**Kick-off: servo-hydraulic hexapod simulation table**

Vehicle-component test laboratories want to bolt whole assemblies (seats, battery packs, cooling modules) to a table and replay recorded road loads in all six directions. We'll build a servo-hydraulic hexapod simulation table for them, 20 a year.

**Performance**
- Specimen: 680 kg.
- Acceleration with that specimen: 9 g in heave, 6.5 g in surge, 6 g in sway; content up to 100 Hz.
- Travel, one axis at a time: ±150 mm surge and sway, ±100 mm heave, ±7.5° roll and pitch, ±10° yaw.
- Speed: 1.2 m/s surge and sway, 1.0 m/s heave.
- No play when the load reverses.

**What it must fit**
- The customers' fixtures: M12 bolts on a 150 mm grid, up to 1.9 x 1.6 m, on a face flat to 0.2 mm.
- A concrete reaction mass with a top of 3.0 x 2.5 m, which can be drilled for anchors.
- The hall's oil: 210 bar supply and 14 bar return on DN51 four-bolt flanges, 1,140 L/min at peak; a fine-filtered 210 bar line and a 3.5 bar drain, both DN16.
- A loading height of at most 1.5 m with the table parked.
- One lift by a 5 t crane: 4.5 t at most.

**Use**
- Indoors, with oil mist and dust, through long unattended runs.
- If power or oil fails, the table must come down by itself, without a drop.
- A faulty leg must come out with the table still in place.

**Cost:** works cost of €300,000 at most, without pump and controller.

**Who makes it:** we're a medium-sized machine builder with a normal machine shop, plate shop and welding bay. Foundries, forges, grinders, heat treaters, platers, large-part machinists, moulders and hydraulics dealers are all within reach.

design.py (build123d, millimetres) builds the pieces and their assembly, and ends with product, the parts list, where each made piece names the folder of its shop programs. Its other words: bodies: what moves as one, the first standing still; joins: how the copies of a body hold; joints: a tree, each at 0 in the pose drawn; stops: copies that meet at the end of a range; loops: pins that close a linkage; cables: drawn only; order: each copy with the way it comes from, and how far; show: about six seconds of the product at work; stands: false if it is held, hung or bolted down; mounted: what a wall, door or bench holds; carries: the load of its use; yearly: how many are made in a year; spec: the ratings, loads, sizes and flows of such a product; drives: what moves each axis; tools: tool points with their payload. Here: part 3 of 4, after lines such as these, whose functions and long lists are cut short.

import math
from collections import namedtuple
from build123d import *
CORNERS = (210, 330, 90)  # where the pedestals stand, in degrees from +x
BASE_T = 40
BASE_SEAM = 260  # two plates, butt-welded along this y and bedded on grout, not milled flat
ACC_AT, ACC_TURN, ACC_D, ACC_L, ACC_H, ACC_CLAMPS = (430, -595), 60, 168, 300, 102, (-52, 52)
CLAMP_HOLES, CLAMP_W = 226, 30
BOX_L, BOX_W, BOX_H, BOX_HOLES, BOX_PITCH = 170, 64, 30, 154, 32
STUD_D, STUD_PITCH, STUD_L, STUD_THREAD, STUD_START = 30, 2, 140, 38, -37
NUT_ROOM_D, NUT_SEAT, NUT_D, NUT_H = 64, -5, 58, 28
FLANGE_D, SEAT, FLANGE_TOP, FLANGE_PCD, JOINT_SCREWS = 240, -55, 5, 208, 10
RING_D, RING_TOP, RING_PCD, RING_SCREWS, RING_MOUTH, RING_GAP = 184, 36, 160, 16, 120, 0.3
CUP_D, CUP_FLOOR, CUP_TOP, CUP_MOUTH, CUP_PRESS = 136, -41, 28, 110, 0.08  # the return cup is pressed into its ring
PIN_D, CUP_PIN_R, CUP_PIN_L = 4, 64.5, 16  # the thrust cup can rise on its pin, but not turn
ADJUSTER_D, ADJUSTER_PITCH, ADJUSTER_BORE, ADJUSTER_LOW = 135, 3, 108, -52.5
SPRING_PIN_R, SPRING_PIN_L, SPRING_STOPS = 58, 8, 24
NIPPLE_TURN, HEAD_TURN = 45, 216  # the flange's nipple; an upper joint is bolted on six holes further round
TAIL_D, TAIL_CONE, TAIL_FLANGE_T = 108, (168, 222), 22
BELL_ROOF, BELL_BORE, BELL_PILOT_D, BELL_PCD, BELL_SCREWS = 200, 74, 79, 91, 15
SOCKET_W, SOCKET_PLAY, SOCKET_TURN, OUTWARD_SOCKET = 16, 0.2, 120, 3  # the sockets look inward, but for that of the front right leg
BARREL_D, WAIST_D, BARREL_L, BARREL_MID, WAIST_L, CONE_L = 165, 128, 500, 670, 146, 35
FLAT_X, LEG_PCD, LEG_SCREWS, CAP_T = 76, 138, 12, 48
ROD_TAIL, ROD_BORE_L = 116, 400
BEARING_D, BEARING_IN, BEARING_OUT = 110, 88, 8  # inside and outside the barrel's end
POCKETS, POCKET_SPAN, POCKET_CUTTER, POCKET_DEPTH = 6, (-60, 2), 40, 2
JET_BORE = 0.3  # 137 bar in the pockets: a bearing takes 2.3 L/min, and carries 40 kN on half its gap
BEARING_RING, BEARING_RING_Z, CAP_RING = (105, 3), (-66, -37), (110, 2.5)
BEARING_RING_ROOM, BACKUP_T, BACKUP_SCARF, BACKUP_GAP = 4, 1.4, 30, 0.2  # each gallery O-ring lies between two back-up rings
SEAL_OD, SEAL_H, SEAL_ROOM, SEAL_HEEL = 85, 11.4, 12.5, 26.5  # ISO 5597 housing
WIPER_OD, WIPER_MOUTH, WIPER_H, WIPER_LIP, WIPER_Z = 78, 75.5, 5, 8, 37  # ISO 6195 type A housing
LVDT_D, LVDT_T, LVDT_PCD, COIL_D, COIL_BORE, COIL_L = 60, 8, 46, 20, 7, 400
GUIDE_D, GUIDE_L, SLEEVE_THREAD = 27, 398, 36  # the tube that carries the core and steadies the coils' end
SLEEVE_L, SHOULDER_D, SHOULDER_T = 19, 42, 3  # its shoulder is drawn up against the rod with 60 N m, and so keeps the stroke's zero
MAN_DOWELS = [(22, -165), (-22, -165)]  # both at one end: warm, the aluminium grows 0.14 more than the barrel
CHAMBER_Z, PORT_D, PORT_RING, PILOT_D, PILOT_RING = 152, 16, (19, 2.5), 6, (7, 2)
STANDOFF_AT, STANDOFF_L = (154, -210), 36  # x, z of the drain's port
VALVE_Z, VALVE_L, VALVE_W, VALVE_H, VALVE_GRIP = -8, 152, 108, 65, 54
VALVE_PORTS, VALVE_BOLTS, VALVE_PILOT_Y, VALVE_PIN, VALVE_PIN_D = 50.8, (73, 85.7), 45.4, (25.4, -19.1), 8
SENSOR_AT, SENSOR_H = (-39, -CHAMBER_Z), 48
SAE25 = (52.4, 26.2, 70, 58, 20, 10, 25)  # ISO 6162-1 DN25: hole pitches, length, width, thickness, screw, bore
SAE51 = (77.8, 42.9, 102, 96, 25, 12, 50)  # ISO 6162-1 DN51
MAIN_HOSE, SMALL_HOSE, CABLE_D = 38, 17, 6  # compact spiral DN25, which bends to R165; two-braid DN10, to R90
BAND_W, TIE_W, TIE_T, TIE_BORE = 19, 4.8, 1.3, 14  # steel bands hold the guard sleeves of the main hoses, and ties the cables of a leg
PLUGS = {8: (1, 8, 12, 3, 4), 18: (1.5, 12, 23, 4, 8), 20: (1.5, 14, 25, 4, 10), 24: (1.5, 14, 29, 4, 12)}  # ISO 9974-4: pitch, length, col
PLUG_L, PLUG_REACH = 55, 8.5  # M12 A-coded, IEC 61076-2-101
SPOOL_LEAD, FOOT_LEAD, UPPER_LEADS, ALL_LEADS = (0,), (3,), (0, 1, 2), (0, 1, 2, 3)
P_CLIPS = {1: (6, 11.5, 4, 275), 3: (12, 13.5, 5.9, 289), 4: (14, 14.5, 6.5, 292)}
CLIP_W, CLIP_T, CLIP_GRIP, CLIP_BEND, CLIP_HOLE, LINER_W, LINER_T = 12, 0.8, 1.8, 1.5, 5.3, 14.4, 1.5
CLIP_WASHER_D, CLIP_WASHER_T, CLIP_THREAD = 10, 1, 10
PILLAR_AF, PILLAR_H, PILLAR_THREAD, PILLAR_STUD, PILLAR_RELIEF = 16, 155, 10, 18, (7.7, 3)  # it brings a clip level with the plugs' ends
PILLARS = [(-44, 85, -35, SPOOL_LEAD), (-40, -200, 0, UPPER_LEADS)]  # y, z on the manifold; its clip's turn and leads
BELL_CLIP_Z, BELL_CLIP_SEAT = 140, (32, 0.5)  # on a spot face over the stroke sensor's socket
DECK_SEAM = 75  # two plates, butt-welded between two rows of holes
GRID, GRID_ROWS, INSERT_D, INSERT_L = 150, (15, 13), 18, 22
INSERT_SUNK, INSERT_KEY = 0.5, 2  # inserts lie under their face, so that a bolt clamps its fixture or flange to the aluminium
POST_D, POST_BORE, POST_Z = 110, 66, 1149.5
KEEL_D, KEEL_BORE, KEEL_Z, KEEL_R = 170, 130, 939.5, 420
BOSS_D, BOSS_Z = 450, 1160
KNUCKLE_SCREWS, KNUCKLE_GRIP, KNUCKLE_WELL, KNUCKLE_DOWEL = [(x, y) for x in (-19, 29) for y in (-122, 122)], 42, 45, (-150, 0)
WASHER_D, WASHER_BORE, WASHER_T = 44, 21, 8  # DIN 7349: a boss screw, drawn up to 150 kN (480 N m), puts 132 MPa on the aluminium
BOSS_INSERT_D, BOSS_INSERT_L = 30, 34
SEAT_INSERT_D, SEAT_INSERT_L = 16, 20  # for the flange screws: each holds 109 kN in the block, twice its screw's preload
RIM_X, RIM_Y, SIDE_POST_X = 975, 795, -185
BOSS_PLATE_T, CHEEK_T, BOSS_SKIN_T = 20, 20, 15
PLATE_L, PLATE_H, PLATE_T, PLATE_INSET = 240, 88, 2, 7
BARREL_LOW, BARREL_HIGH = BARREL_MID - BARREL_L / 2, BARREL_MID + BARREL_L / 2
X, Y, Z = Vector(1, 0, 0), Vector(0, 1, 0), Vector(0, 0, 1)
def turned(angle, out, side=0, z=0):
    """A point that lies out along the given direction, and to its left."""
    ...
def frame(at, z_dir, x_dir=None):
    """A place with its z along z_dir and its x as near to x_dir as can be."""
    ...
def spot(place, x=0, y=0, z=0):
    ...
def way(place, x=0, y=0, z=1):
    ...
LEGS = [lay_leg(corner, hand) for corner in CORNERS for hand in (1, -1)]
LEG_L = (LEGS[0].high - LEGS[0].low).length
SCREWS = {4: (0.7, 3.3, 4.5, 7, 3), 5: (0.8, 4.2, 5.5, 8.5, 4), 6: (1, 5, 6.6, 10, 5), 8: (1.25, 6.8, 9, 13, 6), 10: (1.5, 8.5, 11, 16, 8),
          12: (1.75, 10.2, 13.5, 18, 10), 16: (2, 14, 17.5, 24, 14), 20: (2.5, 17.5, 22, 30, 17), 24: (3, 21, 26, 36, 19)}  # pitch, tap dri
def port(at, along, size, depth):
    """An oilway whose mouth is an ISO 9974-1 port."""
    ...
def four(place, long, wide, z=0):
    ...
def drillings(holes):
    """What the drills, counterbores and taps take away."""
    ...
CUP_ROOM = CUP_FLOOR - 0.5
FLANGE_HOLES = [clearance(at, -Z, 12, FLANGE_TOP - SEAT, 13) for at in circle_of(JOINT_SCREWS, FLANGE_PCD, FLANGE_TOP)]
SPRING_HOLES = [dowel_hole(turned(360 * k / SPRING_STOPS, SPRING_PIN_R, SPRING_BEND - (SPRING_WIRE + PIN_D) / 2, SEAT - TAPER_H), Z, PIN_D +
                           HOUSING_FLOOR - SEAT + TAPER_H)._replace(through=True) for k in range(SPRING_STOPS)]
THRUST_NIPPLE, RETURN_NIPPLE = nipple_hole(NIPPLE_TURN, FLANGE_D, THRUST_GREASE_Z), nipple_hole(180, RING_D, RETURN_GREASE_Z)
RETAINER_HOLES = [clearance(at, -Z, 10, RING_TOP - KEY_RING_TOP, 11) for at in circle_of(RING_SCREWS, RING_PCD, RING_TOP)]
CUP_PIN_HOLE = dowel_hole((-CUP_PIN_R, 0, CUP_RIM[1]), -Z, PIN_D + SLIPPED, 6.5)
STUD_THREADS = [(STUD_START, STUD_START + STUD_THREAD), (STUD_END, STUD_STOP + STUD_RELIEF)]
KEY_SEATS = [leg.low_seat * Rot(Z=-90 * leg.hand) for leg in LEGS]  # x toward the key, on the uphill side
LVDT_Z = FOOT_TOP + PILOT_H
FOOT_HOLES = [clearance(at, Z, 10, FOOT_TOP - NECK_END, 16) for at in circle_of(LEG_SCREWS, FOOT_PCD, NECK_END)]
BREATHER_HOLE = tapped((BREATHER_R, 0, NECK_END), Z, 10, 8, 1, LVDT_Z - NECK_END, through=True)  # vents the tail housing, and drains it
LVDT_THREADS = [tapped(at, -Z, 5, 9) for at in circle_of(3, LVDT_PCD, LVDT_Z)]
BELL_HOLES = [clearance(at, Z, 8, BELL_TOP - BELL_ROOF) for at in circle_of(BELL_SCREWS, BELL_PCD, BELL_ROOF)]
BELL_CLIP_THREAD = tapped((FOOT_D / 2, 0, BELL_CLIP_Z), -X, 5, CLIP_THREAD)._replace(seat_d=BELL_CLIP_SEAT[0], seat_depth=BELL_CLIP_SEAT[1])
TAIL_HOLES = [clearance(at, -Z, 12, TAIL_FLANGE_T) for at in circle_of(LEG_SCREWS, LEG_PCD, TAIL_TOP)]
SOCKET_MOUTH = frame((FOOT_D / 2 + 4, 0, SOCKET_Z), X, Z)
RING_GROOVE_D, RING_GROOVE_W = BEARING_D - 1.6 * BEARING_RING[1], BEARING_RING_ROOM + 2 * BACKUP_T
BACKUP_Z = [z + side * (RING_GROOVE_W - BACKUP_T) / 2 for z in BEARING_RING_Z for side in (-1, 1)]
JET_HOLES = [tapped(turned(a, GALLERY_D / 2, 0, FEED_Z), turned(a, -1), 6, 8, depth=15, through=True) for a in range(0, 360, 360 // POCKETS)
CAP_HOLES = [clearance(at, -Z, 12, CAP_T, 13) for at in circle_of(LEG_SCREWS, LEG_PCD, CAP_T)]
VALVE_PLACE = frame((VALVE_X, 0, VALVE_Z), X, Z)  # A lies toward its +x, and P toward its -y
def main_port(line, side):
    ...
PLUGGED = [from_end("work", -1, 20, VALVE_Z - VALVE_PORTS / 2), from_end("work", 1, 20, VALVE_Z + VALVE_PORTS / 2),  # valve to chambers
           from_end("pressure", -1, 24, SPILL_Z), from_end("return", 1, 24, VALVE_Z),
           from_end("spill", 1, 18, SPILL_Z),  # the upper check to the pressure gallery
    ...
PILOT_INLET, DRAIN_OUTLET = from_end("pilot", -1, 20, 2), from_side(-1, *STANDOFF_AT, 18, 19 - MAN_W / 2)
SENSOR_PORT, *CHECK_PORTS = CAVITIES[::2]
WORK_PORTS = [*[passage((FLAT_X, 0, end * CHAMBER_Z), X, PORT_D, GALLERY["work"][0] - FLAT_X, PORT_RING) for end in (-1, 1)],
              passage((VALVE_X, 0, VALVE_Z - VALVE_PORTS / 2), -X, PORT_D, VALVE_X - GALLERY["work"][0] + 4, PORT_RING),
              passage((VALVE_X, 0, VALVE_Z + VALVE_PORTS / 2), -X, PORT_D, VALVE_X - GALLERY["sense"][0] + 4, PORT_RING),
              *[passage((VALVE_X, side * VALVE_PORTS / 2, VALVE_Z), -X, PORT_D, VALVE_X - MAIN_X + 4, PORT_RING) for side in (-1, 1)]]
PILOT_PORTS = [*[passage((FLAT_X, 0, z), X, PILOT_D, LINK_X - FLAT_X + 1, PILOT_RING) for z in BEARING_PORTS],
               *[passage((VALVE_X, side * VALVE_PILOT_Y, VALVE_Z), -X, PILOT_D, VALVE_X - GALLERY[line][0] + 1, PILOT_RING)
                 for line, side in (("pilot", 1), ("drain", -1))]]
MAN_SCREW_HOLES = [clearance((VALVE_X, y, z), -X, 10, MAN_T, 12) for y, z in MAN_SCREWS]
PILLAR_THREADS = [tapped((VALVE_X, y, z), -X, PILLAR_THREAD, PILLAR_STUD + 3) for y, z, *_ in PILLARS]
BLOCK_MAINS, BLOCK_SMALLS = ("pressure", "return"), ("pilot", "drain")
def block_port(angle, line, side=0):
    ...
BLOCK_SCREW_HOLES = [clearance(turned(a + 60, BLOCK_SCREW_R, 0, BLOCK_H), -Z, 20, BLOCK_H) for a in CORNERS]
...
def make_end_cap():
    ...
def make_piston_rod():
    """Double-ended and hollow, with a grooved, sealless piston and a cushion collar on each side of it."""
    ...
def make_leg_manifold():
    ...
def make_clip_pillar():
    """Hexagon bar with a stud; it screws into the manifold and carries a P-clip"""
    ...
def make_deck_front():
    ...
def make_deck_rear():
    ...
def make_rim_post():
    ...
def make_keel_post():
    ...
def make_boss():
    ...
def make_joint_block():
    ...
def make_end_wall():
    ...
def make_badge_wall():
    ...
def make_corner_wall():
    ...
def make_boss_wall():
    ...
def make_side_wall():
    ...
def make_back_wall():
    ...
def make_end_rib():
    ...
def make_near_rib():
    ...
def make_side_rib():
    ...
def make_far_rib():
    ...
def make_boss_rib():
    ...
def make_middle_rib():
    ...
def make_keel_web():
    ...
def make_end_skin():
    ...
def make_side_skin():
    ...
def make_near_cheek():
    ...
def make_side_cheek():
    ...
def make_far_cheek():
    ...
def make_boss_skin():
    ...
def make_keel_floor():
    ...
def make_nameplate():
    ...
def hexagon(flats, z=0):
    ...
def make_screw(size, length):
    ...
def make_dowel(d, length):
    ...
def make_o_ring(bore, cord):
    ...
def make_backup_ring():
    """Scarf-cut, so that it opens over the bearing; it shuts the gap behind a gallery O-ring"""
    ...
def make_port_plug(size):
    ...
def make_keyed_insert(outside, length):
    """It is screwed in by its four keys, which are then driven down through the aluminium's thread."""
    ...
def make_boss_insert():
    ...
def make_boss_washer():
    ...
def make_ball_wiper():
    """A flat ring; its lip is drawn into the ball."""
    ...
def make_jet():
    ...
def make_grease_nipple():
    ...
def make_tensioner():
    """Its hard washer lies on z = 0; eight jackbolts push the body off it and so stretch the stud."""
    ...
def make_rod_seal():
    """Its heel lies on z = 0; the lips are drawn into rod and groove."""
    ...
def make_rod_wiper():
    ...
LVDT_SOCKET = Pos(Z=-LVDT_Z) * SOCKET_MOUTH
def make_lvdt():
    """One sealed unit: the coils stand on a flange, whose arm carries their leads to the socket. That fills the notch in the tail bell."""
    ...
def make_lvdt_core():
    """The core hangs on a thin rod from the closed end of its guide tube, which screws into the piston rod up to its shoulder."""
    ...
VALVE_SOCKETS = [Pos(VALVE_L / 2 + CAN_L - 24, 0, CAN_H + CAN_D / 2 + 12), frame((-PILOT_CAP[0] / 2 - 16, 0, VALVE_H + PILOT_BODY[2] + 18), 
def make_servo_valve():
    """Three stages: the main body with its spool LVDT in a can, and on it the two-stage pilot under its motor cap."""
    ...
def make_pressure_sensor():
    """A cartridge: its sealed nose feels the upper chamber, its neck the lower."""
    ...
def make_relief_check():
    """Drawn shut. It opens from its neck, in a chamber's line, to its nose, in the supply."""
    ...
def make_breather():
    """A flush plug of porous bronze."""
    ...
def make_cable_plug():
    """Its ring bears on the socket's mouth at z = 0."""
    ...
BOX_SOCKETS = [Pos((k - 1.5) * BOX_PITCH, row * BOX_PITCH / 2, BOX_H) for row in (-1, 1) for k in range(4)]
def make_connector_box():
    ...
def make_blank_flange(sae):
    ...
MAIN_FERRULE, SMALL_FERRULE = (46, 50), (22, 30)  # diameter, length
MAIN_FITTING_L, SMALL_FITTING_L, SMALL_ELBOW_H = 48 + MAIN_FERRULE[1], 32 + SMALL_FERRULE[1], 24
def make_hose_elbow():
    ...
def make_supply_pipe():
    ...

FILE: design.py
def straight_fitting(thread, reach, flats, length, ferrule, bore):
    """Stud, swivel nut and crimped ferrule."""
    nut = length - ferrule[1]
    with BuildPart() as fitting:
        with Locations((0, 0, -reach)):
            Cylinder(thread / 2, reach + nut, align=ON_FACE)
        extrude(hexagon(flats), amount=0.3 * nut)
        extrude(hexagon(flats, 0.4 * nut), amount=0.5 * nut)
        with Locations((0, 0, nut)):
            Cylinder(ferrule[0] / 2, ferrule[1], align=ON_FACE)
        Hole(bore / 2)
    return fitting.part


def make_main_fitting():
    return straight_fitting(33, 18, 41, MAIN_FITTING_L, MAIN_FERRULE, 21)


def make_small_fitting():
    return straight_fitting(20, 14, 24, SMALL_FITTING_L, SMALL_FERRULE, 8)


def make_inlet_fitting():
    return straight_fitting(20, 14, 27, 110, (29, 40), 12)


def make_small_elbow():
    """A banjo: its hollow bolt has a hexagon socket, and the hose leaves along +x."""
    with BuildPart() as elbow:
        Cylinder(9, 12, align=UNDER_FACE)
        Cylinder(13, SMALL_ELBOW_H + 14, align=ON_FACE)
        extrude(hexagon(8, SMALL_ELBOW_H + 14), amount=-6, mode=Mode.SUBTRACT)
        with BuildSketch(Plane((16, 0, SMALL_ELBOW_H), z_dir=X)):
            RegularPolygon(11, 6, major_radius=False)
        extrude(amount=13)
        with Locations(frame((SMALL_FITTING_L, 0, SMALL_ELBOW_H), -X)):
            Cylinder(8, SMALL_FITTING_L, align=ON_FACE)
            Cylinder(SMALL_FERRULE[0] / 2, SMALL_FERRULE[1], align=ON_FACE)
            Cylinder(4, SMALL_FITTING_L, align=ON_FACE, mode=Mode.SUBTRACT)
        with Locations((0, 0, SMALL_ELBOW_H + 5)):
            Cylinder(5, SMALL_ELBOW_H + 17, align=UNDER_FACE, mode=Mode.SUBTRACT)
    return elbow.part


def make_drain_standoff():
    with BuildPart() as standoff:
        Cylinder(9, 12, align=UNDER_FACE)
        extrude(hexagon(27), amount=STANDOFF_L)
        Hole(5)
        add(drillings([port(Z * STANDOFF_L, -Z, 18, 19)]), mode=Mode.SUBTRACT)
    return standoff.part


def make_hose_band():
    with BuildPart() as band:
        Cylinder(MAIN_HOSE / 2 + 0.7, BAND_W)
        Hole(MAIN_HOSE / 2)
    return band.part


def make_cable_tie():
    """Round the bundle of a leg's leads."""
    with BuildPart() as tie:
        with BuildSketch():
            Circle(TIE_BORE / 2 + TIE_T)
            with Locations((TIE_BORE / 2 + 3, 0)):
                Rectangle(6, 6)
            Circle(TIE_BORE / 2, mode=Mode.SUBTRACT)
        extrude(amount=TIE_W / 2, both=True)
    return tie.part


def make_p_clip_band(leads):
    """It lies on z = 0; the leads run along y over x = 0, and the screw is toward +x."""
    bore, screw = P_CLIPS[leads][:2]
    loop, bend, end = bore / 2 + LINER_T + CLIP_T / 2, CLIP_BEND + CLIP_T / 2, screw + CLIP_W / 2
    middle, upper = loop + CLIP_T / 2, CLIP_GRIP - CLIP_T / 2
    fall = math.degrees(math.asin((middle - upper - bend) / (loop + bend)))
    knee = (loop + bend) * math.cos(math.radians(fall))
    with BuildPart() as band:
        with BuildLine(Plane.XZ) as path:
            Line((end, CLIP_T / 2), (0, CLIP_T / 2))
            CenterArc((0, middle), loop, -90, -270 - fall)
            CenterArc((knee, upper + bend), bend, 180 - fall, 90 + fall)
            Line((knee, upper), (end, upper))
        with BuildSketch(Plane((end, 0, CLIP_T / 2), x_dir=Y, z_dir=-X)):
            Rectangle(CLIP_W, CLIP_T)
        sweep(path=path.line)
        with Locations((screw, 0)):
            Cylinder(CLIP_HOLE / 2, CLIP_W, mode=Mode.SUBTRACT)
        fillet(band.edges().filter_by(Axis.Z).group_by(Axis.X)[-1], 0.4 * CLIP_W)
    return band.part


def make_p_clip_liner(leads):
    """A channel that grips the band's edges; the screw presses its lips flat on the face below."""
    bore, _, straight, arc = P_CLIPS[leads]
    with BuildPart() as liner:
        with BuildSketch(Plane.YZ) as channel:
            with Locations((0, LINER_T / 2)):
                Rectangle(LINER_W, 2 * CLIP_T + LINER_T)
            with Locations((0, CLIP_T / 2)):
                Rectangle(CLIP_W + 0.1, CLIP_T + 0.1, mode=Mode.SUBTRACT)
            with Locations((0, -0.5)):
                Rectangle(CLIP_W - 4, 1.2, mode=Mode.SUBTRACT)
        extrude(amount=straight)
        revolve(channel.sketch, Axis(Z * (bore / 2 + LINER_T + CLIP_T), Y), arc)
        split(bisect_by=Plane.XY)
    return liner.part


def make_clip_washer():
    with BuildPart() as washer:
        Cylinder(CLIP_WASHER_D / 2, CLIP_WASHER_T, align=ON_FACE)
        Hole(CLIP_HOLE / 2)
    return washer.part


ACC_DOME = ACC_L / 2 - ACC_D / 2
ACC_PORT = ACC_L / 2 + 40


def make_accumulator():
    """Gas valve toward +z, oil port toward -z."""
    with BuildPart() as bottle:
        Cylinder(ACC_D / 2, 2 * ACC_DOME)
        with Locations((0, 0, ACC_DOME), (0, 0, -ACC_DOME)):
            Sphere(ACC_D / 2)
        Cylinder(17, ACC_L / 2 + 55, align=ON_FACE)
        fillet(bottle.edges().group_by(Axis.Z)[-1], 8)
        extrude(hexagon(41, ACC_L / 2), amount=14)
        Cylinder(26, ACC_PORT, align=UNDER_FACE)
        add(drillings([port(Z * -ACC_PORT, Z, 18, 40)]), mode=Mode.SUBTRACT)
    return bottle.part


def make_accumulator_shield():
    """The dished rating shield under the gas valve's nut."""
    with BuildPart() as shield:
        with Locations((0, 0, ACC_DOME)):
            Sphere(ACC_D / 2 + 1.7)
            Sphere(ACC_D / 2 + 0.2, mode=Mode.SUBTRACT)
        with BuildSketch(Plane.XY.offset(ACC_DOME)):
            Circle(58)
            Circle(17.1, mode=Mode.SUBTRACT)
        extrude(amount=ACC_D, mode=Mode.INTERSECT)
    return shield.part


def make_accumulator_clamp():
    """A lined band on a console, drawn shut by the bolt on top; the bottle lies along x."""
    top = ACC_H + ACC_D / 2
    with BuildPart() as clamp:
        with BuildSketch(Plane.YZ):
            Rectangle(CLAMP_HOLES + 24, 4, align=(Align.CENTER, Align.MIN))
            with GridLocations(ACC_D + 10, 0, 2, 1):
                Rectangle(5, ACC_H + 10, align=(Align.CENTER, Align.MIN))
            with Locations((-22, top + 14), (22, top + 14)):
                Rectangle(12, 30)
            with Locations((0, ACC_H)):
                Circle(ACC_D / 2 + 5)
                Circle(ACC_D / 2, mode=Mode.SUBTRACT)
        extrude(amount=CLAMP_W / 2, both=True)
        with Locations(frame((0, 0, top + 19), Y)):
            Cylinder(5, 96)
        with BuildSketch(Plane((0, 28, top + 19), z_dir=Y), Plane((0, -28, top + 19), z_dir=-Y)):
            RegularPolygon(8, 6, major_radius=False)
        extrude(amount=8)
        with GridLocations(0, CLAMP_HOLES, 1, 2):
            Hole(SCREWS[10][2] / 2)
    return clamp.part


# ================================================================ where the copies stand
FLIP = Rot(X=180)


def within(parents, places):
    return [parent * place for parent in parents for place in places]


def mouths(holes, above=0):
    """Where a screw's head, a plug's collar or a fitting bears on these holes."""
    return [frame(hole.at + hole.along * (hole.seat_depth - above), -hole.along) for hole in holes]


def ring_seats(holes):
    return [frame(hole.at + hole.along * hole.seat_depth / 2, hole.along) for hole in holes]


def pair(plane):
    """A flat plate, and the same plate turned over on the other side of the table's long axis."""
    origin, x_dir, z_dir = (Vector(v.X, -v.Y, v.Z) for v in (plane.origin, plane.x_dir, plane.z_dir))
    return [plane.location, Plane(origin, x_dir=x_dir, z_dir=-z_dir).location]


THIRDS = [TABLE * Rot(Z=a) for a in (0, 120, 240)]
PLANES = {name: web_plane(web) for name, web in WEBS.items()} | {name: skin_plane(skin) for name, skin in SKINS.items()}
PLATES = {name: within([TABLE], pair(plane)) for name, plane in PLANES.items()}
PLATES |= {name: PLATES[name][:1] for name in ("Badge wall", "End rib", "Keel floor")} | {"End wall": PLATES["End wall"][1:]}
PLATES |= {name: within(THIRDS, pair(PLANES[name])) for name in ("Boss rib", "Boss skin")}
PLATES |= {name: within(THIRDS, [PLANES[name].location]) for name in ("Middle rib", "Keel web")}
RIM_POSTS = [TABLE * Pos(node("end post", POST_Z))] + [TABLE * Pos(node(name).X, side * RIM_Y, POST_Z)
                                                       for name in ("near corner", "side post", "far corner") for side in (-1, 1)]
KEEL_POSTS = within(THIRDS, [Pos(node("keel", KEEL_Z))])
SEAT_INSERTS = within(KNUCKLE_PLACES, [place for seat in KNUCKLE_SEATS for place in mouths(seat_inserts(seat), -INSERT_SUNK)])
NAMEPLATES = [PLATES[name][0] * badge_place(name) for name in BADGES] + [PLATES["Boss wall"][1] * badge_place("Boss wall") * Pos(Z=-BOSS_PLATE_T) * FLIP]

LEG_PLACES = [leg.place for leg in LEGS]
SEATS = [seat for leg in LEGS for seat in (leg.low_seat, leg.high_seat)]
HOUSINGS = [place for leg in LEGS for place in (leg.low_seat * Rot(Z=180 * (leg.hand < 0)), leg.high_seat * Rot(Z=HEAD_TURN))]
RINGS = [place for leg in LEGS for place in (leg.low_seat, leg.high_seat * Rot(Z=HEAD_TURN - 180))]  # their nipples look inward
CUPS = [place for low, high in zip(KEY_SEATS, HOUSINGS[1::2]) for place in (low, high * Rot(Z=90))]
NIPPLES = [place * mouth for places in zip(HOUSINGS, RINGS) for place, mouth in zip(places, mouths([THRUST_NIPPLE, RETURN_NIPPLE]))]
KEYS = [frame(leg.low, way(seat, 1, 0, 0), way(leg.place)) for leg, seat in zip(LEGS, KEY_SEATS)]
BALLS = [ball for leg, key in zip(LEGS, KEYS) for ball in (frame(leg.low, way(leg.place), way(key)), leg.place * Pos(Z=LEG_L) * FLIP)]
BARRELS = within(LEG_PLACES, [Pos(Z=BARREL_MID)])
ENDS = within(LEG_PLACES, [Pos(Z=BARREL_LOW) * FLIP, Pos(Z=BARREL_HIGH)])
VALVES = within(BARRELS, [VALVE_PLACE])
OUTER_PORTS = [barrel * main_port(line, -leg.hand) for leg, barrel in zip(LEGS, BARRELS) for line in BLOCK_MAINS]
INNER_PORTS = [barrel * main_port(line, leg.hand) for leg, barrel in zip(LEGS, BARRELS) for line in BLOCK_MAINS]
PILOT_FITTINGS, STANDOFFS = within(BARRELS, mouths([PILOT_INLET])), within(BARRELS, mouths([DRAIN_OUTLET]))
DRAIN_ELBOWS = [frame(spot(place, z=STANDOFF_L), way(place), -Z) for place in STANDOFFS]
SENSORS, CHECKS = (within(BARRELS, [frame(hole.at, X, Z) for hole in ports]) for ports in ([SENSOR_PORT], CHECK_PORTS))
TAILS = [leg.place * Rot(Z=SOCKET_TURN * (1 if i == OUTWARD_SOCKET else leg.hand)) for i, leg in enumerate(LEGS)]
LEG_SOCKETS = within(TAILS, [SOCKET_MOUTH])
LEG_PLUGS = [place for valve, sensor, socket in zip(VALVES, SENSORS, LEG_SOCKETS)
             for place in (*within([valve], VALVE_SOCKETS), sensor * Pos(Z=SENSOR_H), socket)]
BOX_PLUGS = [BOX_PLACES[leg.side % 360 // 120] * socket for leg in LEGS for socket in BOX_SOCKETS[2 + 2 * leg.hand:][:4]]

BLOCK = Pos(Z=BASE_T)
COVER = BLOCK * COVER_PLACE
MAIN_OUTLETS = [BLOCK * block_port(leg.side, line, -leg.hand) for leg in LEGS for line in BLOCK_MAINS]
SMALL_OUTLETS = [BLOCK * block_port(leg.side, line, -leg.hand) for leg in LEGS for line in BLOCK_SMALLS]
INLETS = [(210, "pressure"), (90, "return"), (210, "pilot"), (90, "drain"), (330, "pilot")]  # four from the service manifold; the last goes to the accumulator
SUPPLY_PIPES, SMALL_INLETS = ([BLOCK * block_port(a, line) for a, line in INLETS if line in lines] for lines in (BLOCK_MAINS, BLOCK_SMALLS))
BLOCK_BLANKS, BLOCK_PLUGS = ([BLOCK * block_port(a, line) for a in CORNERS for line in lines if (a, line) not in INLETS]
                             for lines in (BLOCK_MAINS, BLOCK_SMALLS))
BOTTLE = ACC_PLACE * frame(Z * ACC_H, -X, Y)
BOTTLE_ELBOW = BOTTLE * Pos(Z=-ACC_PORT) * FLIP


def beside(leg, out, side, z):
    return turned(leg.side, out, -leg.hand * side, z)


# Ways are given as (out toward the leg's side of the base, along that side toward the leg's pedestal, height).
HOSE_WAYS = {"pressure": [(810, 154, 427), (860, 130, 258), (750, 98, 104), (500, 68, 80)],
             "return": [(759, 104, 604), (830, 75, 526), (886, 54, 353), (770, 36, 192), (510, 32, 166)]}
BAND_WAYS = {"pressure": [(15, -5, -21)], "return": [(15, -12, -17), (16, -3, -20)]}  # how a main hose runs through the bands at its first points
# The slack loops, from a leg's last clip to the first on the base. The bundle's way goes by the leg's hand, with a tie at its first two points.
BUNDLE_WAYS = {1: [(908, 315, 310), (892, 322, 235), (872, 335, 130), (805, 400, 58), (680, 360, 50)],
               -1: [(868, 286, 303), (885, 295, 235), (922, 268, 128), (858, 195, 68), (700, 180, 50)]}
FOOT_WAYS = {"inward": [(598, 600, 268), (590, 550, 170), (575, 562, 66)], "outward": [(840, 685, 295), (885, 540, 240), (885, 370, 285)]}
CURL_R = 5 * CABLE_D  # the bend between a plug and its first clip


def bands_of(leg, line):
    return [frame(beside(leg, *at), beside(leg, *along)) for at, along in zip(HOSE_WAYS[line], BAND_WAYS[line])]


BANDS = [band for leg in LEGS for line in BLOCK_MAINS for band in bands_of(leg, line)]


def screwed_clip(mouth, leads, sense=1):
    return Clip(mouth * Pos(X=-P_CLIPS[len(leads)][1]), leads, sense)


def eye(clip):
    """The middle of a clip's bore, with z along the leads."""
    return clip.place * frame(Z * (P_CLIPS[len(clip.leads)][0] / 2 + LINER_T + CLIP_T), Y * clip.sense, X)


def hanging(i, start, points, end):
    """Places along a loop: z runs with the leads, and x turns from that of start to that of end."""
    line = [start.position, *[beside(LEGS[i], *p) for p in points], end.position]
    return [frame(at, (after - at).normalized() + (at - before).normalized(), way(start, 1, 0, 0) * (len(points) - n) + way(end, 1, 0, 0) * (n + 1))
            for n, (before, at, after) in enumerate(zip(line, line[1:], line[2:]))]


PILLAR_PLACES = within(BARRELS, [frame(hole.at, X, -Y) for hole in PILLAR_THREADS])
LEG_CLIPS = [[*[screwed_clip(place * Pos(Z=PILLAR_H) * Rot(Z=turn), leads) for place, (*_, turn, leads) in zip(PILLAR_PLACES[2 * i:], PILLARS)],
              screwed_clip(tail * frame(BELL_CLIP_THREAD.at - X * BELL_CLIP_SEAT[1], X, -Z), FOOT_LEAD, -1 if i == OUTWARD_SOCKET else -leg.hand)]
             for i, (leg, tail) in enumerate(zip(LEGS, TAILS))]
CLIPS = [clip for clips in LEG_CLIPS for clip in clips] + BASE_CLIPS
CLIP_PLACES = {leads: [clip.place for clip in CLIPS if len(clip.leads) == leads] for leads in P_CLIPS}
CLIP_WASHERS = [clip_screw(clip) * Pos(Z=CLIP_GRIP) for clip in CLIPS]
LOOPS = [hanging(i, eye(LEG_CLIPS[i][1]), BUNDLE_WAYS[leg.hand], eye(base_clips(i)[0])) for i, leg in enumerate(LEGS)]
TIES = [place for loop in LOOPS for place in loop[:2]]


def flange_screws(sae):
    return [Pos(at) for at in four(Pos(), *sae[:2], sae[4])]


def plugs(size):
    return within(BARRELS, mouths(hole for hole in PLUGGED if hole.thread == size))


def placed(piece, places, inner=(Pos(),)):
    return [place * piece for place in within(places, inner)]


if __name__ == "__main__":
    assembly = Compound(children=[
        Location() * make_base_front(),  # Base front-1
        Location() * make_base_rear(),  # Base rear-1
        *placed(make_pedestal(), PEDESTAL_PLACES),  # Pedestal
        *placed(make_dowel(12, 28), mouths(BASE_DOWELS, -14)),  # Pedestal dowel
        *placed(make_screw(20, 35), mouths(LEVELLER_THREADS)),  # Jacking hole screw
        BLOCK * make_distribution_block(),  # Distribution block-1

        *placed(make_screw(20, 300), [BLOCK], mouths(BLOCK_SCREW_HOLES)),  # Block screw
        COVER * make_block_cover(),  # Block cover-1
        *placed(make_screw(10, 55), [COVER], mouths(COVER_HOLES)),  # Cover screw
        *placed(make_supply_pipe(), SUPPLY_PIPES),  # Supply pipe
        *placed(make_blank_flange(SAE51), BLOCK_BLANKS),  # Large blank flange
        *placed(make_screw(12, 45), SUPPLY_PIPES + BLOCK_BLANKS, flange_screws(SAE51)),  # Inlet screw
        *placed(make_port_plug(20), BLOCK_PLUGS),  # Block plug
        *placed(make_inlet_fitting(), SMALL_INLETS[:-1]),  # Inlet fitting
        *placed(make_main_fitting(), MAIN_OUTLETS),  # Main fitting
        *placed(make_small_elbow(), DRAIN_ELBOWS + SMALL_OUTLETS + [BOTTLE_ELBOW]),  # Banjo fitting
        BOTTLE * make_accumulator(),  # Accumulator-1
        BOTTLE * make_accumulator_shield(),  # Accumulator shield-1
        *placed(make_accumulator_clamp(), [ACC_PLACE], [Pos(X=x) for x in ACC_CLAMPS]),  # Accumulator clamp
        *placed(make_screw(10, 20), mouths(CLAMP_THREADS, 4)),  # Console screw
        *placed(make_connector_box(), BOX_PLACES),  # Connector box
        *placed(make_screw(5, 40), mouths(BOX_THREADS, BOX_H)),  # Box screw
        *placed(make_cable_plug(), LEG_PLUGS + BOX_PLUGS),  # Cable plug

        *placed(make_joint_housing(), HOUSINGS),  # Joint housing
        *placed(make_adjuster(), HOUSINGS),  # Adjuster
        *placed(make_adjuster_spring(), HOUSINGS),  # Adjuster spring
        *placed(make_dowel(PIN_D, SPRING_PIN_L), HOUSINGS, [Pos(SPRING_HOLES[0].at + Z * 0.5)]),  # Spring stop
        *placed(make_spring_guide(), HOUSINGS),  # Spring guide
        *placed(make_thrust_cup(), CUPS),  # Thrust cup
        *placed(make_dowel(PIN_D, CUP_PIN_L), CUPS, mouths([CUP_PIN_HOLE], -CUP_PIN_HOLE.depth)),  # Cup pin
        *placed(make_key_ring(), CUPS),  # Key ring
        *placed(make_ball_key(), KEYS),  # Ball key
        *placed(make_return_cup(), CUPS),  # Return cup
        *placed(make_ball_wiper(), CUPS),  # Ball wiper
        *placed(make_retaining_ring(), RINGS),  # Retaining ring
        *placed(make_screw(10, 55), RINGS, mouths(RETAINER_HOLES)),  # Ring screw
        *placed(make_screw(12, 65), SEATS, mouths(FLANGE_HOLES)),  # Flange screw
        *placed(make_grease_nipple(), NIPPLES),  # Grease nipple
        *placed(make_keyed_ball(), BALLS[::2]),  # Keyed ball
        *placed(make_swivel_ball(), BALLS[1::2]),  # Swivel ball
        *placed(make_stud(), BALLS),  # Stud
        *placed(make_tensioner(), BALLS, [Pos(Z=NUT_SEAT) * FLIP]),  # Tensioner

        *placed(make_barrel(), BARRELS),  # Barrel
        *placed(make_piston_rod(), LEG_PLACES),  # Piston rod
        *placed(make_hydrostatic_bearing(), ENDS),  # Hydrostatic bearing
        *placed(make_jet(), ENDS, mouths(JET_HOLES, -0.5)),  # Jet
        *placed(make_o_ring(*BEARING_RING), ENDS, [Pos(Z=z) for z in BEARING_RING_Z]),  # Gallery O-ring
        *placed(make_backup_ring(), ENDS, [Pos(Z=z) for z in BACKUP_Z]),  # Back-up ring
        *placed(make_o_ring(*CAP_RING), ENDS, [Pos(Z=-0.4 * CAP_RING[1])]),  # Cap O-ring
        *placed(make_end_cap(), ENDS),  # End cap
        *placed(make_rod_seal(), ENDS, [Pos(Z=SEAL_HEEL) * FLIP]),  # Rod seal
        *placed(make_rod_wiper(), ENDS[1::2], [Pos(Z=WIPER_Z)]),  # Rod wiper
        *placed(make_screw(12, 55), ENDS[1::2], mouths(CAP_HOLES)),  # Cap screw
        *placed(make_tail_housing(), TAILS),  # Tail housing
        *placed(make_screw(12, 90), LEG_PLACES, within(mouths(TAIL_HOLES, -TAIL_FLANGE_T), [FLIP])),  # Tail screw
        *placed(make_tail_bell(), TAILS),  # Tail bell
        *placed(make_screw(8, 35), TAILS, mouths(BELL_HOLES)),  # Bell screw
        *placed(make_foot_plate(), LEG_PLACES),  # Foot plate
        *placed(make_screw(10, 30), LEG_PLACES, mouths(FOOT_HOLES)),  # Foot screw
        *placed(make_lvdt(), TAILS, [Pos(Z=LVDT_Z)]),  # Stroke sensor
        *placed(make_lvdt_core(), LEG_PLACES, [Pos(Z=ROD_TAIL)]),  # Sensor core
        *placed(make_screw(5, 10), LEG_PLACES, mouths(LVDT_THREADS, LVDT_T - 5)),  # Sensor screw
        *placed(make_breather(), LEG_PLACES, mouths([BREATHER_HOLE])),  # Breather

        *placed(make_leg_manifold(), BARRELS),  # Leg manifold
        *placed(make_dowel(8, 16), BARRELS, [frame((FLAT_X - 8, y, z), X) for y, z in MAN_DOWELS]),  # Manifold dowel
        *placed(make_screw(10, 110), BARRELS, mouths(MAN_SCREW_HOLES)),  # Manifold screw
        *placed(make_o_ring(*PORT_RING), within(BARRELS, ring_seats(WORK_PORTS)) + within([COVER], ring_seats([COVER_PORT]))),  # Port O-ring
        *placed(make_o_ring(*PILOT_RING), BARRELS, ring_seats(PILOT_PORTS)),  # Pilot O-ring
        *placed(make_port_plug(8), plugs(8) + within([COVER], mouths([COVER_BLEED]))),  # Screw plug M8
        *placed(make_port_plug(18), plugs(18)),  # Screw plug M18
        *placed(make_port_plug(20), plugs(20)),  # Screw plug M20
        *placed(make_port_plug(24), plugs(24)),  # Screw plug M24
        *placed(make_blank_flange(SAE25), OUTER_PORTS),  # Blank flange
        *placed(make_hose_elbow(), INNER_PORTS),  # Hose elbow
        *placed(make_screw(10, 35), [place for ports in zip(OUTER_PORTS, INNER_PORTS) for place in ports], flange_screws(SAE25)),  # Port screw
        *placed(make_small_fitting(), PILOT_FITTINGS + SMALL_INLETS[-1:]),  # Small fitting
        *placed(make_drain_standoff(), STANDOFFS),  # Drain standoff
        *placed(make_hose_band(), BANDS),  # Hose band
        *placed(make_cable_tie(), TIES),  # Cable tie
        *placed(make_servo_valve(), VALVES),  # Servo valve
        *placed(make_screw(10, 70), VALVES, [Pos(at) for at in four(Pos(), *VALVE_BOLTS, VALVE_GRIP)]),  # Valve screw
        *placed(make_pressure_sensor(), SENSORS),  # Pressure sensor
        *placed(make_relief_check(), CHECKS),  # Relief check

        *placed(make_clip_pillar(), PILLAR_PLACES),  # Clip pillar
        *placed(make_p_clip_band(1), CLIP_PLACES[1]),  # Lead clip
        *placed(make_p_clip_liner(1), CLIP_PLACES[1]),  # Lead clip liner
        *placed(make_p_clip_band(3), CLIP_PLACES[3]),  # Bundle clip
        *placed(make_p_clip_liner(3), CLIP_PLACES[3]),  # Bundle clip liner
        *placed(make_p_clip_band(4), CLIP_PLACES[4]),  # Harness clip
        *placed(make_p_clip_liner(4), CLIP_PLACES[4]),  # Harness clip liner
        *placed(make_clip_washer(), CLIP_WASHERS),  # Clip washer
        *placed(make_screw(5, 10), CLIP_WASHERS, [Pos(Z=CLIP_WASHER_T)]),  # Clip screw

        DECK_PLACE * make_deck_front(),  # Deck front-1
        DECK_PLACE * make_deck_rear(),  # Deck rear-1
        *placed(make_keyed_insert(INSERT_D, INSERT_L), [DECK_PLACE], mouths(DECK_THREADS, -INSERT_SUNK)),  # Deck insert
        *placed(make_dowel(8, 16), [DECK_PLACE], mouths(DECK_DOWELS, -8)),  # Deck dowel
        *placed(make_rim_post(), RIM_POSTS),  # Rim post
        *placed(make_keel_post(), KEEL_POSTS),  # Keel post
        *placed(make_boss(), KNUCKLE_PLACES),  # Boss
        *placed(make_end_wall(), PLATES["End wall"]),  # End wall
        *placed(make_badge_wall(), PLATES["Badge wall"]),  # Badge wall
        *placed(make_corner_wall(), PLATES["Corner wall"]),  # Corner wall
        *placed(make_boss_wall(), PLATES["Boss wall"]),  # Boss wall
        *placed(make_side_wall(), PLATES["Side wall"]),  # Side wall
        *placed(make_back_wall(), PLATES["Back wall"]),  # Back wall
        *placed(make_end_rib(), PLATES["End rib"]),  # End rib
        *placed(make_near_rib(), PLATES["Near rib"]),  # Near rib
        *placed(make_side_rib(), PLATES["Side rib"]),  # Side rib
        *placed(make_far_rib(), PLATES["Far rib"]),  # Far rib
        *placed(make_boss_rib(), PLATES["Boss rib"]),  # Boss rib
        *placed(make_middle_rib(), PLATES["Middle rib"]),  # Middle rib
        *placed(make_keel_web(), PLATES["Keel web"]),  # Keel web
        *placed(make_end_skin(), PLATES["End skin"]),  # End skin
        *placed(make_side_skin(), PLATES["Side skin"]),  # Side skin
        *placed(make_near_cheek(), PLATES["Near cheek"]),  # Near cheek
        *placed(make_side_cheek(), PLATES["Side cheek"]),  # Side cheek
        *placed(make_far_cheek(), PLATES["Far cheek"]),  # Far cheek
        *placed(make_boss_skin(), PLATES["Boss skin"]),  # Boss skin
        *placed(make_keel_floor(), PLATES["Keel floor"]),  # Keel floor
        *placed(make_joint_block(), KNUCKLE_PLACES),  # Joint block
        *placed(make_keyed_insert(SEAT_INSERT_D, SEAT_INSERT_L), SEAT_INSERTS),  # Seat insert
        *placed(make_dowel(12, 28), KNUCKLE_PLACES, [Pos(*KNUCKLE_DOWEL, -14)]),  # Boss dowel
        *placed(make_boss_insert(), KNUCKLE_PLACES, mouths(BOSS_THREADS, -0.5)),  # Boss insert
        *placed(make_boss_washer(), KNUCKLE_PLACES, [Pos(x, y, -KNUCKLE_GRIP) * FLIP for x, y in KNUCKLE_SCREWS]),  # Boss washer
        *placed(make_screw(20, 80), KNUCKLE_PLACES, [Pos(x, y, -KNUCKLE_GRIP - WASHER_T) * FLIP for x, y in KNUCKLE_SCREWS]),  # Boss screw
        *placed(make_nameplate(), NAMEPLATES),  # Nameplate
        *placed(make_screw(4, 10), NAMEPLATES, [Pos(at) for at in four(Pos(), PLATE_L - 2 * PLATE_INSET, PLATE_H - 2 * PLATE_INSET, PLATE_T)]),  # Nameplate screw
    ])


# ================================================================ the list of pieces
YELLOW, BLACK, GLOSS_BLACK = "#f7e000 paint", "#26262a paint", "#1b1b1f paint"
STEEL, ALLOY, ALUMINIUM, BRONZE = "structural steel S355", "alloy steel 42CrMo4", "aluminium 6061-T6", "phosphor bronze"


def made(material, finish, *names, **words):
    return {name: {"folder": name.lower().replace(" ", "_"), "material": material, "finish": finish, **words} for name in names}


def thread(male, d, pitch, start, end, place=Pos()):
    return {"male": male, "d": d, "pitch": pitch, "from": spot(place, z=start), "to": spot(place, z=end)}


def bought(name, material, finish, grams, *threads):
    return {"bought": name, "material": material, "finish": finish, "grams": grams, "threads": list(threads)}


def fitting(name, grams, *threads):
    return bought(name, "steel", "zinc steel", grams, *threads)


def o_ring(ring):
    return {"bought": f"ORING {ring[0]}x{ring[1]}", "material": "rubber NBR"}


def socket_thread(place):
    return thread(False, 12, 1, 0, -PLUG_REACH - 2, place)


ACCUMULATOR = "bladder accumulator 4 L, 330 bar, NBR, with rating shield"
LVDT = "in-cylinder LVDT position sensor, 280 mm, 5 V 3.5 kHz, radial socket M12 A, nickel-iron core on a rod in a guide tube"
CLIP_NAMES = {1: "Lead clip", 3: "Bundle clip", 4: "Harness clip"}
PIECES = {
    **made(STEEL, BLACK, "Base front", "Base rear", "Pedestal"),
    **made(STEEL, "nickel", "Distribution block", "Block cover"),
    **made(ALLOY, "nickel", "Joint housing", threads=[thread(False, ADJUSTER_D, ADJUSTER_PITCH, CUP_ROOM, ADJUSTER_LOW)]),
    **made(ALLOY, "nickel", "Retaining ring"),
    **made(BRONZE, "bronze", "Thrust cup", "Return cup", "Hydrostatic bearing"),
    **made(ALLOY, "phosphated, dark grey", "Key ring", "Ball key", "Spring guide"),
    **made(ALLOY, "phosphated, dark grey", "Adjuster", threads=[thread(True, ADJUSTER_D, ADJUSTER_PITCH, ADJUSTER_LOW, CUP_FLOOR)]),
    **made("spring steel", "steel", "Adjuster spring"),
    **made(ALLOY, "chrome", "Piston rod"),
    **made(ALLOY, "blackened steel", "Swivel ball", "Keyed ball"),
    **made(ALLOY, "blackened steel", "Stud", threads=[thread(True, STUD_D, STUD_PITCH, *ends) for ends in STUD_THREADS]),
    **made(ALLOY, GLOSS_BLACK, "Barrel", "End cap", "Tail housing", "Tail bell", "Foot plate"),
    **made("aluminium 7075-T6", "black anodised", "Leg manifold",
           threads=[thread(False, hole.thread, hole.pitch, 0, hole.threaded, frame(hole.at, hole.along)) for hole in PILLAR_THREADS]),
    **made(ALUMINIUM, YELLOW, "Deck front", "Deck rear", "Rim post", "Keel post", "Boss", *PLATES, "Joint block"),
    **made("aluminium 5052-H32", "black anodised", "Nameplate"),
    **made("free-cutting steel 11SMnPb30", "blackened steel", "Clip pillar",  # it goes in with threadlocker and 18 N m
           threads=[thread(True, PILLAR_THREAD, SCREWS[PILLAR_THREAD][0], -PILLAR_STUD, -PILLAR_RELIEF[1])]),
    # Every screw shakes: all are class 12.9, and go in with medium-strength threadlocker.
    # Torques in N m: cap and tail screws 135, flange screws 100 (52 kN), ring and foot screws 75, bell screws 38, clip screws 5
    **{name: {"bought": f"ISO4762 {size}"} for name, size in {
        "Jacking hole screw": "M20x35", "Block screw": "M20x300", "Inlet screw": "M12x45", "Console screw": "M10x20", "Box screw": "M5x40",
        "Sensor screw": "M5x10",
        "Nameplate screw": "M4x10"}.items()},
    **{name: {"bought": f"ISO4762 {size}", "finish": "blackened steel"} for name, size in {
        "Ring screw": "M10x55", "Flange screw": "M12x65", "Cap screw": "M12x55", "Tail screw": "M12x90", "Foot screw": "M10x30",
        "Bell screw": "M8x35", "Manifold screw": "M10x110", "Cover screw": "M10x55",
        "Port screw": "M10x35", "Valve screw": "M10x70", "Boss screw": "M20x80", "Clip screw": "M5x10"}.items()},
    "Clip washer": {"bought": "ISO7089 M5"},
    "Manifold dowel": {"bought": "ISO2338 8x16"}, "Deck dowel": {"bought": "ISO2338 8x16"},
    "Boss dowel": {"bought": "ISO2338 12x28"}, "Pedestal dowel": {"bought": "ISO2338 12x28"},
    "Boss washer": bought("heavy washer DIN 7349, 21 x 44 x 8, hardened to 300 HV", "steel", "blackened steel", 74),
    "Boss insert": bought("solid threaded insert M20, outside M30x2, 34 long, with locking patch", ALLOY, "zinc steel", 105,
                          thread(True, BOSS_INSERT_D, 2, 0, -BOSS_INSERT_L), thread(False, 20, 2.5, 0, -BOSS_INSERT_L)),
    "Spring stop": {"bought": f"ISO2338 {PIN_D}x{SPRING_PIN_L}"}, "Cup pin": {"bought": f"ISO2338 {PIN_D}x{CUP_PIN_L}"},
    "Gallery O-ring": o_ring(BEARING_RING), "Cap O-ring": o_ring(CAP_RING), "Port O-ring": o_ring(PORT_RING), "Pilot O-ring": o_ring(PILOT_RING),
    "Back-up ring": bought(f"back-up ring {RING_GROOVE_D:g} x {BEARING_D} x {BACKUP_T}, PTFE, scarf-cut, 400 bar",
                           "PTFE", "white plastic", 2.5) | {"flexible": True},
    "Ball wiper": bought("flat wiper ring 100 x 115 x 2, NBR, with a bevelled lip", "rubber NBR", "black rubber", 5),
    "Rod seal": bought("low-pressure rod seal 70 x 85 x 11.4, NBR u-cup with a bonded PTFE running face, 5 m/s", "rubber NBR", "black rubber", 18),
    "Rod wiper": bought("rod wiper 70 x 78 x 8, body 5, NBR with a PTFE-faced lip, 5 m/s", "rubber NBR", "black rubber", 6),
    **{name: fitting(f"screw plug ISO 9974-4 M{size}x{PLUGS[size][0]} with captive NBR seal, hexagon socket {PLUGS[size][4]}, 400 bar", grams,
                     thread(True, size, PLUGS[size][0], 0, -PLUGS[size][1]))
       for name, size, grams in (("Screw plug M8", 8, 5), ("Screw plug M18", 18, 32), ("Screw plug M20", 20, 43), ("Screw plug M24", 24, 59),
                                 ("Block plug", 20, 43))},
    "Grease nipple": fitting("cone-head lubricator M6 to DIN 71412, with check ball", 3, thread(True, 6, 1, 0, -5.5)),
    "Breather": bought("sintered bronze breather, flush, M10x1, hexagon socket 5", "sintered bronze", "bronze", 3, thread(True, 10, 1, 0, -6)),
    "Jet": bought(f"orifice set screw M6 x 6, bore {JET_BORE}, flow-matched, with locking patch", "brass", "brass", 1.2, thread(True, 6, 1, 0, -6)),
    **{name: bought(f"key-locking solid threaded insert M12, outside M{d}x1.5, {length} long, four keys", material, finish, grams,
                    thread(True, d, 1.5, 0, -length), thread(False, 12, 1.75, 0, -length))
       for name, d, length, material, finish, grams in (("Deck insert", INSERT_D, INSERT_L, "stainless steel 303", "stainless steel", 24),
                                                        ("Seat insert", SEAT_INSERT_D, SEAT_INSERT_L, ALLOY, "zinc steel", 13))},
    "Tensioner": bought("multi-jackbolt tensioner M30x2 with 8 jackbolts and captive washer, 280 kN", ALLOY, "blackened steel", 450,
                        thread(False, STUD_D, STUD_PITCH, 0, NUT_H)),
    "Blank flange": fitting("blanking flange ISO 6162-1 DN25 with NBR O-ring and test plug, 315 bar", 470),
    "Large blank flange": fitting("one-piece blanking flange on the face of ISO 6162-1 DN51, high-strength, with NBR O-ring and test plug, 350 bar", 1500),
    "Supply pipe": fitting("pipe bend on the face of ISO 6162-1 DN51, high-strength, 30 degrees, with NBR O-ring and hose coupling, 350 bar", 4300),
    "Hose elbow": fitting("crimped hose end DN25, flange ISO 6162-1 with NBR O-ring, 90 degrees, 315 bar", 950),
    "Main fitting": fitting("crimped hose end DN25, face seal ISO 8434-3, on a stud ISO 9974-2 M33x2 with NBR seal, 315 bar", 850,
                            thread(True, 33, 2, 0, -18)),
    **{name: fitting(f"crimped hose end DN{size}, face seal ISO 8434-3, on a stud ISO 9974-2 M20x1.5 with NBR seal, 330 bar", grams,
                     thread(True, 20, 1.5, 0, -14))
       for name, size, grams in (("Small fitting", 10, 190), ("Inlet fitting", 16, 420))},
    "Banjo fitting": fitting("crimped hose end DN10 on a banjo, hollow bolt M18x1.5 with hexagon socket 8 and NBR seals, 330 bar", 250,
                             thread(True, 18, 1.5, 0, -12)),
    "Drain standoff": fitting("port extension M18x1.5, hexagon 27 x 36, stud ISO 9974-2 with NBR seal, 400 bar", 140,
                              thread(True, 18, 1.5, 0, -12), thread(False, 18, 1.5, STANDOFF_L, STANDOFF_L - 16)),
    "Hose band": bought("band clamp 19 x 0.7, on a hose of 38", "stainless steel 304", "stainless steel", 13) | {"flexible": True},
    "Cable tie": bought("cable tie 4.8 x 1.3", "PA6", "white plastic", 1) | {"flexible": True},
    **{CLIP_NAMES[leads] + part: {"bought": f"P-clip {P_CLIPS[leads][0]} mm, band {CLIP_W} wide, rubber-lined steel, M5", **words}
       for leads, band, liner in ((1, 4.4, 0.7), (3, 5.9, 1.3), (4, 6.3, 1.5))
       for part, words in (("", {"material": "steel", "finish": "zinc steel", "grams": band}),
                           (" liner", {"material": "rubber NBR", "finish": "black rubber", "grams": liner, "flexible": True}))},
    "Accumulator": bought(ACCUMULATOR, "steel", GLOSS_BLACK, 15000, thread(False, 18, 1.5, -ACC_PORT, 15 - ACC_PORT)),
    "Accumulator shield": bought(ACCUMULATOR, "aluminium", "#c8242c paint", 45),
    "Accumulator clamp": fitting("accumulator band clamp 168 on a console, rubber-lined", 1200),
    "Servo valve": bought("three-stage servo valve, ISO 10372-06-05, 250 L/min, 350 bar, coil 40 mA, with spool LVDT", "steel", "aluminium", 11000,
                          *map(socket_thread, VALVE_SOCKETS)),
    "Pressure sensor": bought("differential pressure sensor cartridge with NBR nose and collar seals, 350 bar, M18x1.5, 10 V bridge",
                              "stainless steel 304", "stainless steel", 190,
                              thread(True, 18, 1.5, 0, -12), socket_thread(Pos(Z=SENSOR_H))),
    "Relief check": fitting("check valve cartridge M18x1.5, seat 9, opens at 20 bar, with NBR nose and collar seals, 350 bar", 50,
                            thread(True, 18, 1.5, 0, -12)),
    "Stroke sensor": bought(LVDT, "stainless steel 304", "stainless steel", 830, socket_thread(LVDT_SOCKET)),
    "Sensor core": bought(LVDT, "stainless steel 304", "stainless steel", 860, thread(True, SLEEVE_THREAD, 2, SHOULDER_T, SLEEVE_L)),
    "Cable plug": bought("circular cable plug M12 A, 5 pins, straight, shielded, 60 V, 4 A", "brass", "#77744e paint", 45,
                         thread(True, 12, 1, 0, -PLUG_REACH)),
    "Connector box": bought("passive connector box, 8 x M12 A wired to one 40-pin trunk socket, metal screw sleeves, 60 V, 2 A", "PBT-GF30",
                            "black plastic", 420, *map(socket_thread, BOX_SOCKETS)),
}


def of(name, index=0, count=1):
    """The names of the index-th set of count copies."""
    return [f"{name}-{index * count + k + 1}" for k in range(count)]


def sets(counts, index):
    return [copy for name, count in counts.items() for copy in of(name, index, count)]

def clip_copies(n):
    """Band and liner of the n-th clip."""
    sizes = [len(clip.leads) for clip in CLIPS]
    return sets({CLIP_NAMES[sizes[n]] + part: 1 for part in ("", " liner")}, sizes[:n].count(sizes[n]))


# ================================================================ what moves as one
PLUG_COUNTS = {f"Screw plug M{size}": sum(hole.thread == size for hole in PLUGGED) for size in PLUGS}
SOCKET_SET = {"Joint housing": 1, "Adjuster": 1, "Adjuster spring": 1, "Spring stop": 1, "Spring guide": 1, "Thrust cup": 1, "Cup pin": 1,
              "Key ring": 1, "Return cup": 1, "Ball wiper": 1, "Retaining ring": 1, "Ring screw": RING_SCREWS, "Flange screw": JOINT_SCREWS,
              "Grease nipple": 2}
STUD_SET = {"Stud": 1, "Tensioner": 1}
ROD_SET = {"Piston rod": 1, "Sensor core": 1, "Swivel ball": 1}
CYLINDER_SET = {"Barrel": 1, "Hydrostatic bearing": 2, "Jet": 2 * POCKETS, "Gallery O-ring": 4, "Back-up ring": 8, "Cap O-ring": 2, "End cap": 2,
                "Rod seal": 2, "Rod wiper": 1, "Cap screw": LEG_SCREWS, "Keyed ball": 1, "Tail bell": 1, "Bell screw": BELL_SCREWS,
                "Tail housing": 1, "Tail screw": LEG_SCREWS, "Foot plate": 1, "Foot screw": LEG_SCREWS, "Stroke sensor": 1, "Sensor screw": 3,
                "Breather": 1, "Leg manifold": 1,
                "Manifold dowel": 2, "Manifold screw": 8, "Port O-ring": 6, "Pilot O-ring": 6, **PLUG_COUNTS, "Blank flange": 2, "Hose elbow": 2,
                "Port screw": 16, "Small fitting": 1, "Drain standoff": 1, "Banjo fitting": 1, "Hose band": 3,
                "Servo valve": 1, "Valve screw": 4, "Pressure sensor": 1, "Relief check": 2, "Cable plug": 4, "Cable tie": 2,
                "Clip pillar": 2, "Lead clip": 2, "Lead clip liner": 2, "Bundle clip": 1, "Bundle clip liner": 1, "Clip washer": 3, "Clip screw": 3}
TABLE_SET = {"Deck front": 1, "Deck rear": 1, "Deck insert": len(DECK_THREADS), "Rim post": len(RIM_POSTS), "Keel post": 3, "Boss": 3,
             **{name: len(places) for name, places in PLATES.items()},
             "Deck dowel": 6, "Joint block": 3, "Boss dowel": 3, "Boss insert": 12, "Boss washer": 12, "Boss screw": 12,
             "Seat insert": len(SEAT_INSERTS), "Nameplate": 3, "Nameplate screw": 12}
NUMBERS = range(len(LEGS))
BODIES = {"base": of("Base front"),
          **{f"cylinder {i + 1}": sets(CYLINDER_SET, i) + sets(STUD_SET, 2 * i) for i in NUMBERS},
          **{f"rod {i + 1}": sets(ROD_SET, i) + sets(STUD_SET, 2 * i + 1) for i in NUMBERS},
          **{f"key {i + 1}": of("Ball key", i) for i in NUMBERS},
          "table": sets(TABLE_SET, 0) + [copy for i in NUMBERS for copy in sets(SOCKET_SET, 2 * i + 1)]}


# ================================================================ welds
# MIG fillets; cut edges are dressed and broken first. The halves of base and deck are gouged to a double V, welded through and ground flush.
# Where a wall or rib meets a boss it is welded through too, and its toes are ground smooth and dye-tested before the skins shut it in.
# Cheeks and boss skins are bevelled, and welded through from outside
# Grooves and beads aren't drawn, and the beads that bridge the gaps between a skin and a post or boss aren't listed
def named(name, places):
    return list(zip(of(name, 0, len(places)), places))


def in_plan(a, b):
    return math.hypot(a.X - b.X, a.Y - b.Y)


def deck_over(point):
    return "Deck front-1" if spot(TABLE.inverse(), *point).Y < DECK_SEAM else "Deck rear-1"


def table_welds():
    """Posts and bosses to the deck; each upright plate to the deck and to the posts at its ends; each skin to the upright plates round its bay."""
    rounds = [(copy, place.position, d)
              for name, places, d in (("Rim post", RIM_POSTS, POST_D), ("Keel post", KEEL_POSTS, KEEL_D), ("Boss", KNUCKLE_PLACES, BOSS_D))
              for copy, place in named(name, places)]
    welds = [(copy, deck_over(at)) for copy, at, _ in rounds]
    uprights = []
    for name, web in WEBS.items():
        for copy, place in named(name, PLATES[name]):
            ends = spot(place, -NODES[web.start][1] / 2), spot(place, span(web) + NODES[web.end][1] / 2)
            uprights.append((copy, (place.position, spot(place, span(web)))))
            welds += [(copy, deck_over(spot(place, span(web) / 2))),
                      *[(copy, other) for other, at, _ in rounds if any(in_plan(at, end) < 1 for end in ends)]]
    welds += zip(of("Middle rib", 0, 3), of("Keel web", 0, 3))
    for name, skin in SKINS.items():
        corners = [PLANES[name].to_local_coords(Axis(corner, Z).intersect(PLANES[name])) for corner in skin.corners]
        for copy, place in named(name, PLATES[name]):
            middles = [spot(place, *((corners[k] + corners[k - 1]) / 2)) for k in range(3)]
            welds += [(copy, other) for other, (a, b) in uprights if any(in_plan(a, m) + in_plan(m, b) - in_plan(a, b) < 0.01 for m in middles)]
    return welds


WELDS = [("Base front-1", "Base rear-1"), ("Pedestal-1", "Base front-1"), ("Pedestal-2", "Base front-1"), ("Pedestal-3", "Base rear-1"),
         ("Deck front-1", "Deck rear-1"), *table_welds()]
JOINS = [*[[a, b, "weld"] for a, b in WELDS],
         *[[dowel, *of("Barrel", i), "press"] for i in NUMBERS for dowel in of("Manifold dowel", i, 2)],
         *[[*of(inner, j), *of(outer, j), "press"] for j in range(len(SEATS))
           for inner, outer in (("Return cup", "Retaining ring"), ("Spring stop", "Joint housing"), ("Spring guide", "Joint housing"))],
         *[[*of("Boss dowel", k), *of("Boss", k), "press"] for k in range(3)],
         *[[dowel, "Base front-1" if hole.at.Y < BASE_SEAM else "Base rear-1", "press"] for dowel, hole in named("Pedestal dowel", BASE_DOWELS)],
         *[[dowel, deck_over(spot(DECK_PLACE, *hole.at)), "press"] for dowel, hole in named("Deck dowel", DECK_DOWELS)],
         # a u-cup is shut in a groove 1.1 wider than itself, where the squeeze of its outer lip keeps it
         *[[*of("Rod seal", e), *of("End cap", e), "press"] for e in range(len(ENDS))],
         *[[clamp, "Accumulator-1", "clamp"] for clamp in of("Accumulator clamp", 0, 2)]]


# ================================================================ order of assembly
def put(copies, side=None, travel=0):
    return {"put": copies} | ({"from": side, "travel": travel} if side else {})


def group(name, steps, side, travel):
    return [{"group": name, "steps": steps}, put([f"@{name}"], side, travel)]


def by_side(copies, places, travel):
    """One step for all the copies that come from the same side."""
    sides = {}
    for copy, place in zip(copies, places):
        sides.setdefault(tuple(round(v, 4) + 0 for v in way(place)), (way(place), []))[1].append(copy)
    return [put(names, side, travel) for side, names in sides.values()]


def by_halves(copies, places, side, ways):
    """Screws that stand round something come in from two sides of it; ways: the moves of the half on side, and of the other."""
    ranked = sorted(zip(copies, places), key=lambda screw: -screw[1].position.dot(side))
    half = len(ranked) // 2
    return [{"put": [copy for copy, _ in screws], "path": path} for screws, path in zip((ranked[:half], ranked[half:]), ways)]


def flange_steps(j):
    """The outer screws come straight from outside; the inner ones over the rear pedestal and through the middle of the machine."""
    seat = SEATS[j]
    lift, out = way(seat) * 80, way(seat, *turned(LEGS[j // 2].hand * 180 / JOINT_SCREWS, 1))
    inward = [lift, -out * 90]
    inward += [Z * 600 - seat.position - sum(inward, Vector()), Y * 1600]
    return by_halves(of("Flange screw", j, JOINT_SCREWS), within([seat], mouths(FLANGE_HOLES)), out, [[lift, out * 900], inward])


def inlet_steps(k, place):
    lift = way(place) * 48
    return by_halves(of("Inlet screw", k, 4), within([place], flange_screws(SAE51)), Z, [[lift, Z * 300], [lift, Z * -300]])


def joint_steps(j):
    """The adjuster is screwed in with its spring. While the ring's screws are just loose, it is turned up until the ball centres the return cup over
    the thrust cup. It is eased again as they are tightened. Then the spring is wound from behind, and its stop and guide are pressed in."""
    axis, leg_axis = way(SEATS[j]), way(BALLS[j])
    adjuster = [put(of("Adjuster", j)), put(of("Adjuster spring", j), -axis, 20)]
    ball = [put(of("Swivel ball" if j % 2 else "Keyed ball", j // 2)), put(of("Key ring", j), -axis, 80)]
    ball += [] if j % 2 else [put(of("Ball key", j // 2), way(KEYS[j // 2]), 50)]
    ring = [put(of("Retaining ring", j)), put(of("Return cup", j), -axis, 40), put(of("Ball wiper", j), -axis, 40)]
    steps = [put(of("Joint housing", j)), *group(f"adjuster {j + 1}", adjuster, axis, 70), put(of("Thrust cup", j), axis, 60),
             put(of("Cup pin", j), axis, 40), *group(f"ball {j + 1}", ball, axis, 70), *group(f"ring {j + 1}", ring, axis, 90),
             put(of("Ring screw", j, RING_SCREWS), axis, 130), put(of("Spring stop", j), -axis, 20), put(of("Spring guide", j), -axis, 30),
             *by_side(of("Grease nipple", j, 2), NIPPLES[2 * j:], 50)]
    return [put(of("Stud", j), -leg_axis, 60), *group(f"joint {j + 1}", steps, -leg_axis, 150), put(of("Tensioner", j), -leg_axis, 90)]


def end_steps(e):
    axis = way(ENDS[e])
    bearing = [put(of("Hydrostatic bearing", e)), *by_side(of("Jet", e, POCKETS), within([ENDS[e]], mouths(JET_HOLES)), 20),
               put(of("Back-up ring", 2 * e, 2), -axis, 40), put(of("Back-up ring", 2 * e + 1, 2), axis, 60),
               put(of("Gallery O-ring", 2 * e), -axis, 40), put(of("Gallery O-ring", 2 * e + 1), axis, 60)]
    cap = [put(of("End cap", e)), put(of("Rod seal", e), -axis, 40), *[put(of("Rod wiper", e // 2), axis, 30)] * (e % 2)]
    return [*group(f"bearing {e + 1}", bearing, axis, 420), put(of("Cap O-ring", e), axis, 330), *group(f"cap {e + 1}", cap, axis, 330)]
